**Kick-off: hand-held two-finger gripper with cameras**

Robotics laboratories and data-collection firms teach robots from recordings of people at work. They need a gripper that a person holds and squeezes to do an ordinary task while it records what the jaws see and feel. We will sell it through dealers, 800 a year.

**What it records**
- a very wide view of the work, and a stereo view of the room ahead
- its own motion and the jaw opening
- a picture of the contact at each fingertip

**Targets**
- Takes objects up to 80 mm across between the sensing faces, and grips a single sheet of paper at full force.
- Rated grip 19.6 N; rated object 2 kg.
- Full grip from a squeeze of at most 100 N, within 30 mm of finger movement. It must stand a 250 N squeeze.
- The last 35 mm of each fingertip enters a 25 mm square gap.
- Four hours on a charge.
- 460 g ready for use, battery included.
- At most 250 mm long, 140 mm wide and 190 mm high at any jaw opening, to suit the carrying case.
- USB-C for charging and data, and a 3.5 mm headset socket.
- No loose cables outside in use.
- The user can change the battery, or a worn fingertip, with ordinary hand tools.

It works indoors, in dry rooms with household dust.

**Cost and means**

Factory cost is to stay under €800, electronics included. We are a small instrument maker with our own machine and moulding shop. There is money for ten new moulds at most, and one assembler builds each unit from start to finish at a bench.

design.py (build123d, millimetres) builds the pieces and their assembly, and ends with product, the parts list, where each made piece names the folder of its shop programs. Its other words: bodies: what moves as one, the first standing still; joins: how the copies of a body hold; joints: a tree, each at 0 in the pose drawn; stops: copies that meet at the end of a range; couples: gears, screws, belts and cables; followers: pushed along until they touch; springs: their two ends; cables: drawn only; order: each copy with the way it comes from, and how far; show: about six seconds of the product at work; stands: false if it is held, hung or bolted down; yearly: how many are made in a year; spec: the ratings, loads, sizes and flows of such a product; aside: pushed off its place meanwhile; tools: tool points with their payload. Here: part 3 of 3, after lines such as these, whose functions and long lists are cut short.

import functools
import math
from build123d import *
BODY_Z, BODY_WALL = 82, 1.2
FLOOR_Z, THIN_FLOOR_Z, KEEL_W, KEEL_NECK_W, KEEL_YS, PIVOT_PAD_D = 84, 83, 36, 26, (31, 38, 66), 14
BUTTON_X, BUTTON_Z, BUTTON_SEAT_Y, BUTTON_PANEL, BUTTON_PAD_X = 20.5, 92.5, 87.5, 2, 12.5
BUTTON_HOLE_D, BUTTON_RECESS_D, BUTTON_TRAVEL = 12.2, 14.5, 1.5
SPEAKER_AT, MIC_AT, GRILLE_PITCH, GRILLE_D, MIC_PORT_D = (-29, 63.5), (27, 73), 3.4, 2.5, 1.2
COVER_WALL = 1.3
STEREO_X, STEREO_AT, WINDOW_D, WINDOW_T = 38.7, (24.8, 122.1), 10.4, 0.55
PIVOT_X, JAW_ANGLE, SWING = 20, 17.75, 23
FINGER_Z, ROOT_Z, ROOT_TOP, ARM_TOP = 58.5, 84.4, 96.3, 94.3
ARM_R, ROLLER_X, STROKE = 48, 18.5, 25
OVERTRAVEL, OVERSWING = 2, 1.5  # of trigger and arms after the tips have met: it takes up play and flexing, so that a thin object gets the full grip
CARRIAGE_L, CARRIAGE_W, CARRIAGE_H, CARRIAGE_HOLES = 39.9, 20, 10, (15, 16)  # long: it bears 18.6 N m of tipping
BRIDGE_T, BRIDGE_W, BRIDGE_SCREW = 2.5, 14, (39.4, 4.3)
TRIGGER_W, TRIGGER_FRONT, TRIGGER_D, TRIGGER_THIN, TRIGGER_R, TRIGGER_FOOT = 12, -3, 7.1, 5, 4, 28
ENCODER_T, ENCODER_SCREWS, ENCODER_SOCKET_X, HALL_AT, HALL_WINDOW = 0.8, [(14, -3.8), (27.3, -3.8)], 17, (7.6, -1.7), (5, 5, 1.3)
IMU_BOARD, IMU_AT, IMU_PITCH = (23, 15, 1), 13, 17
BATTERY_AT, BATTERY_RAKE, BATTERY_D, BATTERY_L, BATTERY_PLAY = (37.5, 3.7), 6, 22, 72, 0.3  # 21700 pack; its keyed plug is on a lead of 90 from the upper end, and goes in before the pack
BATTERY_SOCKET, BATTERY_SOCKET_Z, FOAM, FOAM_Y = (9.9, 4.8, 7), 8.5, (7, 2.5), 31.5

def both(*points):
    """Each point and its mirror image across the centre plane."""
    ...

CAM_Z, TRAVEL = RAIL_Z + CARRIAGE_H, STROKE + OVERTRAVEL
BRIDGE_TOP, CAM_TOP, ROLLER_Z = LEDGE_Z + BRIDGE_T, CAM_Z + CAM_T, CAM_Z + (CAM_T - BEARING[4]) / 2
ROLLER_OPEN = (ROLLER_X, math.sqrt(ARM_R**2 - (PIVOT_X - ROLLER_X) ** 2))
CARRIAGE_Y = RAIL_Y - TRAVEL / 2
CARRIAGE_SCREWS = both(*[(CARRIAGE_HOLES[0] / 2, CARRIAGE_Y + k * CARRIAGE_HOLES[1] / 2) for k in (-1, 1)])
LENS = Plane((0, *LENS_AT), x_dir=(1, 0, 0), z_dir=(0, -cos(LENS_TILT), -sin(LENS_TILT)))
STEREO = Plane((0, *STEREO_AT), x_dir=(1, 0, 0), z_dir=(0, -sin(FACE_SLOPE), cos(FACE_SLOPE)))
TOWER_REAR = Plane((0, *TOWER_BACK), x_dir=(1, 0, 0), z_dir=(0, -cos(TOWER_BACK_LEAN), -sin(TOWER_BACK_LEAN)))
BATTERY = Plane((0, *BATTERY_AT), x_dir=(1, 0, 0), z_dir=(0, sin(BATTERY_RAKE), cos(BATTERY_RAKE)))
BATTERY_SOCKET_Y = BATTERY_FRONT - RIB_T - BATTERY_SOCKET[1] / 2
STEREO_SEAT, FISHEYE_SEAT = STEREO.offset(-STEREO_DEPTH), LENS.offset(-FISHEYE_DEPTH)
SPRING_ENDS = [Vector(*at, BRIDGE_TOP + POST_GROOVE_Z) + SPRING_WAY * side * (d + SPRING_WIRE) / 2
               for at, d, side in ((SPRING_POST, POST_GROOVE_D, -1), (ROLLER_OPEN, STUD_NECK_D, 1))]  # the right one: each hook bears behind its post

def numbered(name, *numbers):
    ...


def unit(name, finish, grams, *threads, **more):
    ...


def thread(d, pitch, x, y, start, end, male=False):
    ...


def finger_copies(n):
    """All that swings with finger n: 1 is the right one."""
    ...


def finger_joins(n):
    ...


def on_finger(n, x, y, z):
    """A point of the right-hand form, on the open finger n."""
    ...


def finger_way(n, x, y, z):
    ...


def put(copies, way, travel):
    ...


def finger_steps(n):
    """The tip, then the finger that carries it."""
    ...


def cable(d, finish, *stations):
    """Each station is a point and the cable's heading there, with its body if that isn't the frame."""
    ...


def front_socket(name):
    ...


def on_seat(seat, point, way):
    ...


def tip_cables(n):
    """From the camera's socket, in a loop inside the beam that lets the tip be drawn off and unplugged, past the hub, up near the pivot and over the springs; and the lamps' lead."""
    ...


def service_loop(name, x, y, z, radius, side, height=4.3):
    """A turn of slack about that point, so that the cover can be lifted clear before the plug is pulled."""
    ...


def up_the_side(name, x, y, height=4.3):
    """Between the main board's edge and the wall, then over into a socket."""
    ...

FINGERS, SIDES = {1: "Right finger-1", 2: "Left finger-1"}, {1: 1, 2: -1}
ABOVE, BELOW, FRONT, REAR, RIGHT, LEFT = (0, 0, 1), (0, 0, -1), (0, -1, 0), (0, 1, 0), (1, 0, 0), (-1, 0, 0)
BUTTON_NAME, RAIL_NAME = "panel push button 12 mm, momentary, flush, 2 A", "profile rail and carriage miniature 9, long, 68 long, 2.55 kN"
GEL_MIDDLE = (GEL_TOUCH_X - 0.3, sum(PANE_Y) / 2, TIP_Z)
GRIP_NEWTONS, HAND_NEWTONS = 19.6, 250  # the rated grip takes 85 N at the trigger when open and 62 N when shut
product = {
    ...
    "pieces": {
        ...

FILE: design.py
        "Rail": unit(RAIL_NAME, "ground steel", 26, material="bearing steel"),
        "Carriage": unit(RAIL_NAME, "ground steel", 26, *[thread(3, 0.5, x, y - CARRIAGE_Y, CARRIAGE_H, CARRIAGE_H - 3) for x, y in CARRIAGE_SCREWS], material="bearing steel"),
        "Battery": unit("lithium cell 21700, 3.6 V 18 Wh, with protection circuit, thermistor, lead and keyed plug", "#2b5ea8 plastic", 72),
        "Battery socket": unit("keyed battery socket on a lead, 3 pins, 2 A", "white plastic", 0.8),
        "Battery foam": unit("self-adhesive foam pad 7 x 2.5", "black rubber", 0.02, material="foam"),
        "Dowel": {"bought": "ISO2338 2x10"},
        "Insert": {"bought": "INSERT M2.5x4"},
        "Cover screw": {"bought": "ISO4762 M2.5x16"},
        "Bridge screw": {"bought": "ISO7380 M2.5x8"},
        "Stud screw": {"bought": "ISO7380 M2.5x16"},
        "Carrier screw": {"bought": "TAPPING 2.2x6.5"},
        "Rail screw": {"bought": "ISO4762 M3x6"},
        "Carriage screw": {"bought": "ISO10642 M3x6"},  # takes 2.5 of the 3 mm of thread that the carriage has
        "Trigger screw": {"bought": "ISO10642 M2.5x8"},
        "Grip bolt": {"bought": "ISO10642 M2.5x6"},
        "Grip screw": {"bought": "TAPPING 2.2x9.5"},
        "Cap screw": {"bought": "ISO10642 M3x8"},
        "Cap nut": {"bought": "ISO4032 M3"},
        "Tip screw": {"bought": "ISO4762 M3x6", "finish": "blackened steel"},
        "Frame screw": {"bought": "ISO10642 M2x5", "finish": "blackened steel"},
        "Plate screw": unit("wafer-head screw for plastics 2.2 x 6.5", "zinc steel", 0.25, thread(2.2, -1, 0, 0, 0, -6.5, True)),
        "Main board screw": {"bought": "ISO7045 M2x6"},
        "Small board screw": {"bought": "ISO7045 M2x3"},
        "Camera screw": {"bought": "ISO7045 M2x4"},
        "Inertial board nut": {"bought": "ISO4032 M2"},
    },
    "bodies": {
        "frame": ["Lower housing-1"],
        "right finger": [*finger_copies(1), "Magnet-1"],
        "left finger": finger_copies(2),
        "trigger": ["Trigger-1", "Cam plate-1", "Carriage-1", *numbered("Carriage screw", 1, 2, 3, 4), *numbered("Trigger screw", 1, 2, 3, 4)],
        "right roller": ["Roller outer ring-1"],
        "left roller": ["Roller outer ring-2"],
        "record button": ["Button-1"],
        "power button": ["Button-2"],
    },
    "joins": [
        *finger_joins(1), *finger_joins(2), ["Magnet-1", FINGERS[1], "glue"],
        *[[copy, "Top cover-1", "glue"] for copy in ("Lens bezel-1", "Antenna-1", *numbered("Stereo window", 1, 2))],
        *[[copy, "Lower housing-1", "glue"] for copy in ("Speaker ring-1", "Microphone-1", "Thermal pad-1")], ["Speaker-1", "Speaker ring-1", "glue"],
        *[[copy, "Top cover-1", "press"] for copy in numbered("Insert", 1, 2, 3, 4)],
        *[[copy, "Right grip-1", "press"] for copy in numbered("Insert", 5, 7)],
        *[[copy, "Left grip-1", "press"] for copy in numbered("Insert", 6, 8)],
        *[[copy, "Lower housing-1", "press"] for copy in numbered("Dowel", 1, 2)],
        *[[copy, "Pivot bridge-1", "glue"] for copy in numbered("Spring post", 1, 2)],
        ["Compute module-1", "Main board-1", "solder"], ["Battery socket-1", "Left grip-1", "glue"], ["Battery foam-1", "Battery cap-1", "glue"],
    ],

    "joints": [
        {"name": "trigger", "type": "slide", "on": "frame", "moves": "trigger", "at": [0, CARRIAGE_Y, CAM_Z], "axis": REAR, "range": [0, STROKE]},
        {"name": "right jaw", "type": "hinge", "on": "frame", "moves": "right finger", "at": [PIVOT_X, 0, ROOT_TOP], "axis": ABOVE, "range": [-SWING - OVERSWING, 0]},
        {"name": "left jaw", "type": "hinge", "on": "frame", "moves": "left finger", "at": [-PIVOT_X, 0, ROOT_TOP], "axis": ABOVE, "range": [0, SWING + OVERSWING]},
        *[{"name": f"{name} roller", "type": "hinge", "on": f"{name} finger", "moves": f"{name} roller", "at": [*at, CAM_Z], "axis": ABOVE}
          for name, at in zip(("right", "left"), both(ROLLER_OPEN))],
        *[{"name": name, "type": "slide", "on": "frame", "moves": name, "at": [x, BUTTON_SEAT_Y, BUTTON_Z], "axis": FRONT, "range": [0, BUTTON_TRAVEL]}
          for name, x in (("record button", BUTTON_X), ("power button", -BUTTON_X))],
    ],
    # The trigger's range ends where the gels meet; a harder squeeze flexes the fingers and takes it up to OVERTRAVEL further
    "stops": [{"joint": "trigger", "at": 0, "between": ["Trigger-1", "Lower housing-1"]}, {"joint": "trigger", "at": STROKE, "between": ["Gel skin-1", "Gel skin-2"]}],
    "followers": [{"joint": "right jaw", "between": ["Roller outer ring-1", "Cam plate-1"], "toward": 1}],
    "couples": [{"follows": "left jaw", "drive": "right jaw", "ratio": -1, "between": [FINGERS[2], FINGERS[1]]}],
    "springs": [{"copy": f"Return spring-{n}", "from": ["frame", list(post)], "to": [f"{name} finger", list(stud)]}
                for n, name, post, stud in zip((1, 2), ("right", "left"), *[both(end) for end in SPRING_ENDS])],
    "tools": [{"on": "Gel skin-1", "at": on_finger(1, *GEL_MIDDLE), "payload_kg": 2}],
    # Rails: cell 3.6 V, 1.3 A, through a flat three-core lead and a 3 A fuse to the power chip, which charges it from USB-C (5 V, 1.5 A) and reads its thermistor.
    #   5 V, 2 A from that chip's boost: compute module with radio (0.34 A), fisheye (0.16 A), stereo pair (0.12 A), tip cameras with their lamps (0.18 A), speaker amplifier (0.1 A), step-down (0.1 A).
    #   3.3 V, 2 A from the step-down: USB hub, memory card, Hall sensor (4 mA), inertial sensor (1 mA), microphone bias.
    # Signals: the five cameras send compressed frames by USB, the Hall and inertial sensors are read by I2C, each on a cable with a keyed plug.
    #   A fifth core triggers both stereo cameras from one timer of the module; the inertial sensor's fifth core stamps its samples with the same clock.
    #   Plugs that carry a rail have one pin-out for each size: four poles for 5 V and USB, five for 3.3 V and I2C, six for the stereo cameras. TVS arrays guard the USB-C socket's lines.
    #   The module reads the cell's voltage and the power button, and closes a recording before the 5 V go; the socket's CC lines tell it which way up the plug is.
    #   The power button switches the power chip; the record button, microphone, speaker and antenna have a lead each. There is no motor or brake.
    #   The housing is grounded through the main board's plated screw holes. Data leaves by USB 3.2 or Wi-Fi, and by Ethernet through a USB-C adapter
    "cables": [
        *tip_cables(1), *tip_cables(2),
        cable(1.2, "grey", ((ENCODER_SOCKET_X, BRIDGE_W / 2, BRIDGE_TOP + ENCODER_T + 1.2), REAR), ((ENCODER_SOCKET_X, 17, 105.6), (0, 1, 0.15)), ((13, 34, 106), REAR), front_socket("encoder")),
        cable(1.2, "grey", on_seat(STEREO_SEAT, (-IMU_BOARD[0] / 2, IMU_AT + 3, IMU_BOARD[2] + 1.2), LEFT), on_seat(STEREO_SEAT, (-22, IMU_AT - 1, 2.2), (-1, -0.3, 0)),
              on_seat(STEREO_SEAT, (-28.5, IMU_AT - 1, -3.5), BELOW), *service_loop("inertial", -15, 64, 126, 8, -1)),
        *[cable(1.2, "black", on_seat(STEREO_SEAT, (side * (STEREO_X - 4.5), 6.5, 2), (-side, 0, 0)), on_seat(STEREO_SEAT, (side * 28, 6.5, -4), (0, 0, -1)),
                *service_loop(f"{name} stereo", side * 27, 63, 120.5, 9, side)) for name, side in (("right", 1), ("left", -1))],
        cable(1.6, "black", on_seat(FISHEYE_SEAT, (0, -1, 0.5), BELOW), ((0, 59, 143), BELOW), ((-5, 58, 131), (-0.3, 0, -1)), *service_loop("fisheye", 1, 68, 121, 8, -1)),
        cable(1.1, "black", on_seat(TOWER_REAR.offset(COVER_WALL), (8, -22, 0.9), (0, -1, 0.3)), ((9, 62, 138), (0.1, -0.4, -1)), ((15, 54, 127), (1, -0.3, -0.7)),
              *service_loop("antenna", 16, 67, 123, 8, 1, 2)),
        cable(1.2, "red", *[on_seat(BATTERY, *station) for station in (((-8.8, -6.6, BATTERY_L - 2), (-0.2, -0.15, -1)), ((-9.3, -7, 60), BELOW), ((-9.3, -7, 7), BELOW), ((-7.4, -10.6, 0.5), (0.7, -1, -0.2)),
                                                                        ((-2.5, BATTERY_SOCKET_Y, 2), (1, -0.1, 0.8)), ((0, BATTERY_SOCKET_Y, BATTERY_SOCKET_Z + 2), ABOVE))]),
        cable(1.2, "red", *[on_seat(BATTERY, *station) for station in (((2, BATTERY_SOCKET_Y + 0.8, BATTERY_SOCKET_Z + BATTERY_SOCKET[2]), ABOVE), ((6.6, -10.6, 25), (0.5, 0.5, 1)), ((8.4, -8.4, 35), ABOVE),
                                                                        ((8.4, -8.4, 50), ABOVE), ((12, -2.5, 63), (0.2, 0.7, 1)), ((13.6, 6, 71), (0.1, 0.4, 1)))],
              ((14, 53.8, 81.5), (0.1, 0.2, 1)), ((19, 55, 85.6), RIGHT), ((32, 55, 85.4), (1, 0.2, 0)), ((37, 63, 88), (0.4, 1, 0.5)), *up_the_side("battery", 41.5, 66.8, 6.6)),
        cable(0.8, "white", ((MIC_AT[0] + 2, MIC_AT[1], THIN_FLOOR_Z + 1), RIGHT), ((38, 68.5, 86), (1, -0.2, 0.6)), *up_the_side("microphone", 43.5, 68)),
        cable(1, "white", ((SPEAKER_AT[0] - 5, SPEAKER_AT[1], THIN_FLOOR_Z + 4.3), (-1, 0.3, 0.3)), *up_the_side("speaker", -42, 67)),
        *[cable(0.8, "yellow", ((side * (BUTTON_X + 2.7), 68, BUTTON_Z), (side, 0, 0)), ((side * 33, 68.5, BUTTON_Z + 0.5), (side, 0, 0.1)), *up_the_side(name, side * 41.5, 69.3))
          for name, side in (("record button", 1), ("power button", -1))],
    ],
    "order": [
        *finger_steps(1), *finger_steps(2),
        {"group": "jaws", "steps": [{"put": ["@finger 1"]}, put("@finger 2", LEFT, 30)]},
        {"group": "right shell", "steps": [{"put": ["Right grip-1"]}, put(numbered("Insert", 5, 7), ABOVE, 8)]},
        {"group": "grip", "steps": [{"put": ["Left grip-1"]}, put(numbered("Insert", 6, 8), ABOVE, 8), put(["Cap nut-1", "Battery socket-1"], RIGHT, 15), put("@right shell", RIGHT, 25),
                                    put(numbered("Grip screw", 1, 2), RIGHT, 25)]},
        {"group": "cameras", "steps": [{"put": ["Camera carrier-1"]}, put([*numbered("Stereo camera", 1, 2), "Inertial board-1"], STEREO.z_dir, 20), put("Fisheye camera-1", LENS.z_dir, 20),
                                       put(numbered("Camera screw", 1, 2, 3, 4), -STEREO.z_dir, 10), put(numbered("Camera screw", 5, 6, 7, 8), -LENS.z_dir, 10),
                                       put(numbered("Camera screw", 9, 10), STEREO.z_dir, 10), put(numbered("Inertial board nut", 1, 2), -STEREO.z_dir, 10), put("Fisheye lens-1", LENS.z_dir, 20)]},
        {"group": "cover", "steps": [{"put": ["Top cover-1"]}, put(numbered("Insert", 1, 2, 3, 4), BELOW, 15), put(numbered("Stereo window", 1, 2), STEREO.z_dir, 10),
                                     {"put": ["Antenna-1"], "path": [[0, -6, 0], [0, 0, -70]]}, {"put": ["@cameras"], "path": [[0, 9, -0.5], [0, 3, -7.5], [0, 1.5, -4], [0, 0, -60]]},
                                     put(numbered("Carrier screw", 1, 2, 3, 4), BELOW, 15), put("Lens bezel-1", FRONT, 25)]},
        {"group": "main board", "steps": [{"put": ["Main board-1"]}, put("Compute module-1", BELOW, 10)]},
        {"group": "bridge", "steps": [{"put": ["Pivot bridge-1"]}, put([*numbered("Spring post", 1, 2), "Encoder board-1"], ABOVE, 10), put(numbered("Small board screw", 1, 2), ABOVE, 10)]},
        {"group": "cap", "steps": [{"put": ["Battery cap-1"]}, put("Battery foam-1", ABOVE, 5)]},
        {"put": ["Lower housing-1"]},
        put(["Speaker ring-1", "Microphone-1", "Thermal pad-1", *numbered("Button nut", 1, 2), *numbered("Dowel", 1, 2)], ABOVE, 30), put("Speaker-1", ABOVE, 30),
        *[put([f"Button body-{n}", f"Button-{n}"], REAR, 30) for n in (1, 2)],
        put(["Rail-1", "Carriage-1"], ABOVE, 30), put("Rail screw-2", ABOVE, 20), {**put("Rail screw-1", ABOVE, 20), "aside": {"Carriage-1": [0, TRAVEL, 0]}},
        put("@grip", BELOW, 15), put(numbered("Grip bolt", 1, 2, 3, 4), ABOVE, 30),
        put("Trigger-1", BELOW, 15),
        put("@jaws", FRONT, 80),
        put(numbered("Pivot pin", 1, 2), ABOVE, 30),
        *[put([f"Roller inner ring-{n}", f"Roller outer ring-{n}"], ABOVE, 20) for n in (1, 2)], put(numbered("Roller stud", 1, 2), ABOVE, 25), put(numbered("Stud screw", 1, 2), ABOVE, 25),
        put("Cam plate-1", ABOVE, 20), put([*numbered("Carriage screw", 1, 2, 3, 4), *numbered("Trigger screw", 1, 2, 3, 4)], ABOVE, 25),
        put("@bridge", ABOVE, 20), put(numbered("Bridge screw", 1, 2), ABOVE, 15), put(numbered("Return spring", 1, 2), ABOVE, 15),
        {"put": ["@main board"], "path": [[0, -1.3, 0], [0, 0, 15]]}, put(numbered("Main board screw", 1, 2, 3, 4), ABOVE, 15),
        put("@cover", ABOVE, 30), put(numbered("Cover screw", 1, 2, 3, 4), BELOW, 25),
        put("Battery-1", -BATTERY.z_dir, 80), {"put": ["@cap"], "path": [[0, 2.5, 0], [0, 0, -15]]}, put("Cap screw-1", BELOW, 12),
    ],
    "show": [{"move": {"record button": BUTTON_TRAVEL}, "seconds": 0.4}, {"move": {"record button": 0}, "seconds": 0.4}, {"move": {"trigger": STROKE}, "seconds": 1.5},
             {"move": {"trigger": 0}, "seconds": 1.2}, {"move": {"trigger": STROKE / 2}, "seconds": 1.2}, {"move": {"trigger": 0}, "seconds": 1.2}],
    "stands": False,
    "spec": {
        "size": [215, 124, 172],
        "grams": 460,
        "volts": 3.6, "watts": 4.5, "run_hours": 4,
        "work": [{"drive": "trigger", "by": "hand", "out": "right jaw", "travel": SWING, "newtons": round(-GEL_MIDDLE[1] * GRIP_NEWTONS)}],
        "loads": [*[{"on": f"Tip shell-{n}", "newtons": GRIP_NEWTONS, "way": finger_way(n, 1, 0, 0), "at": on_finger(n, *GEL_MIDDLE)} for n in (1, 2)],
                  *[{"on": f"Tip shell-{n}", "newtons": GRIP_NEWTONS / 2, "way": BELOW, "at": on_finger(n, *GEL_MIDDLE)} for n in (1, 2)],
                  {"on": "Trigger-1", "newtons": HAND_NEWTONS, "way": REAR, "at": [0, TRIGGER_FRONT, (TRIGGER_FOOT + BODY_Z) / 2]}],
    },
}
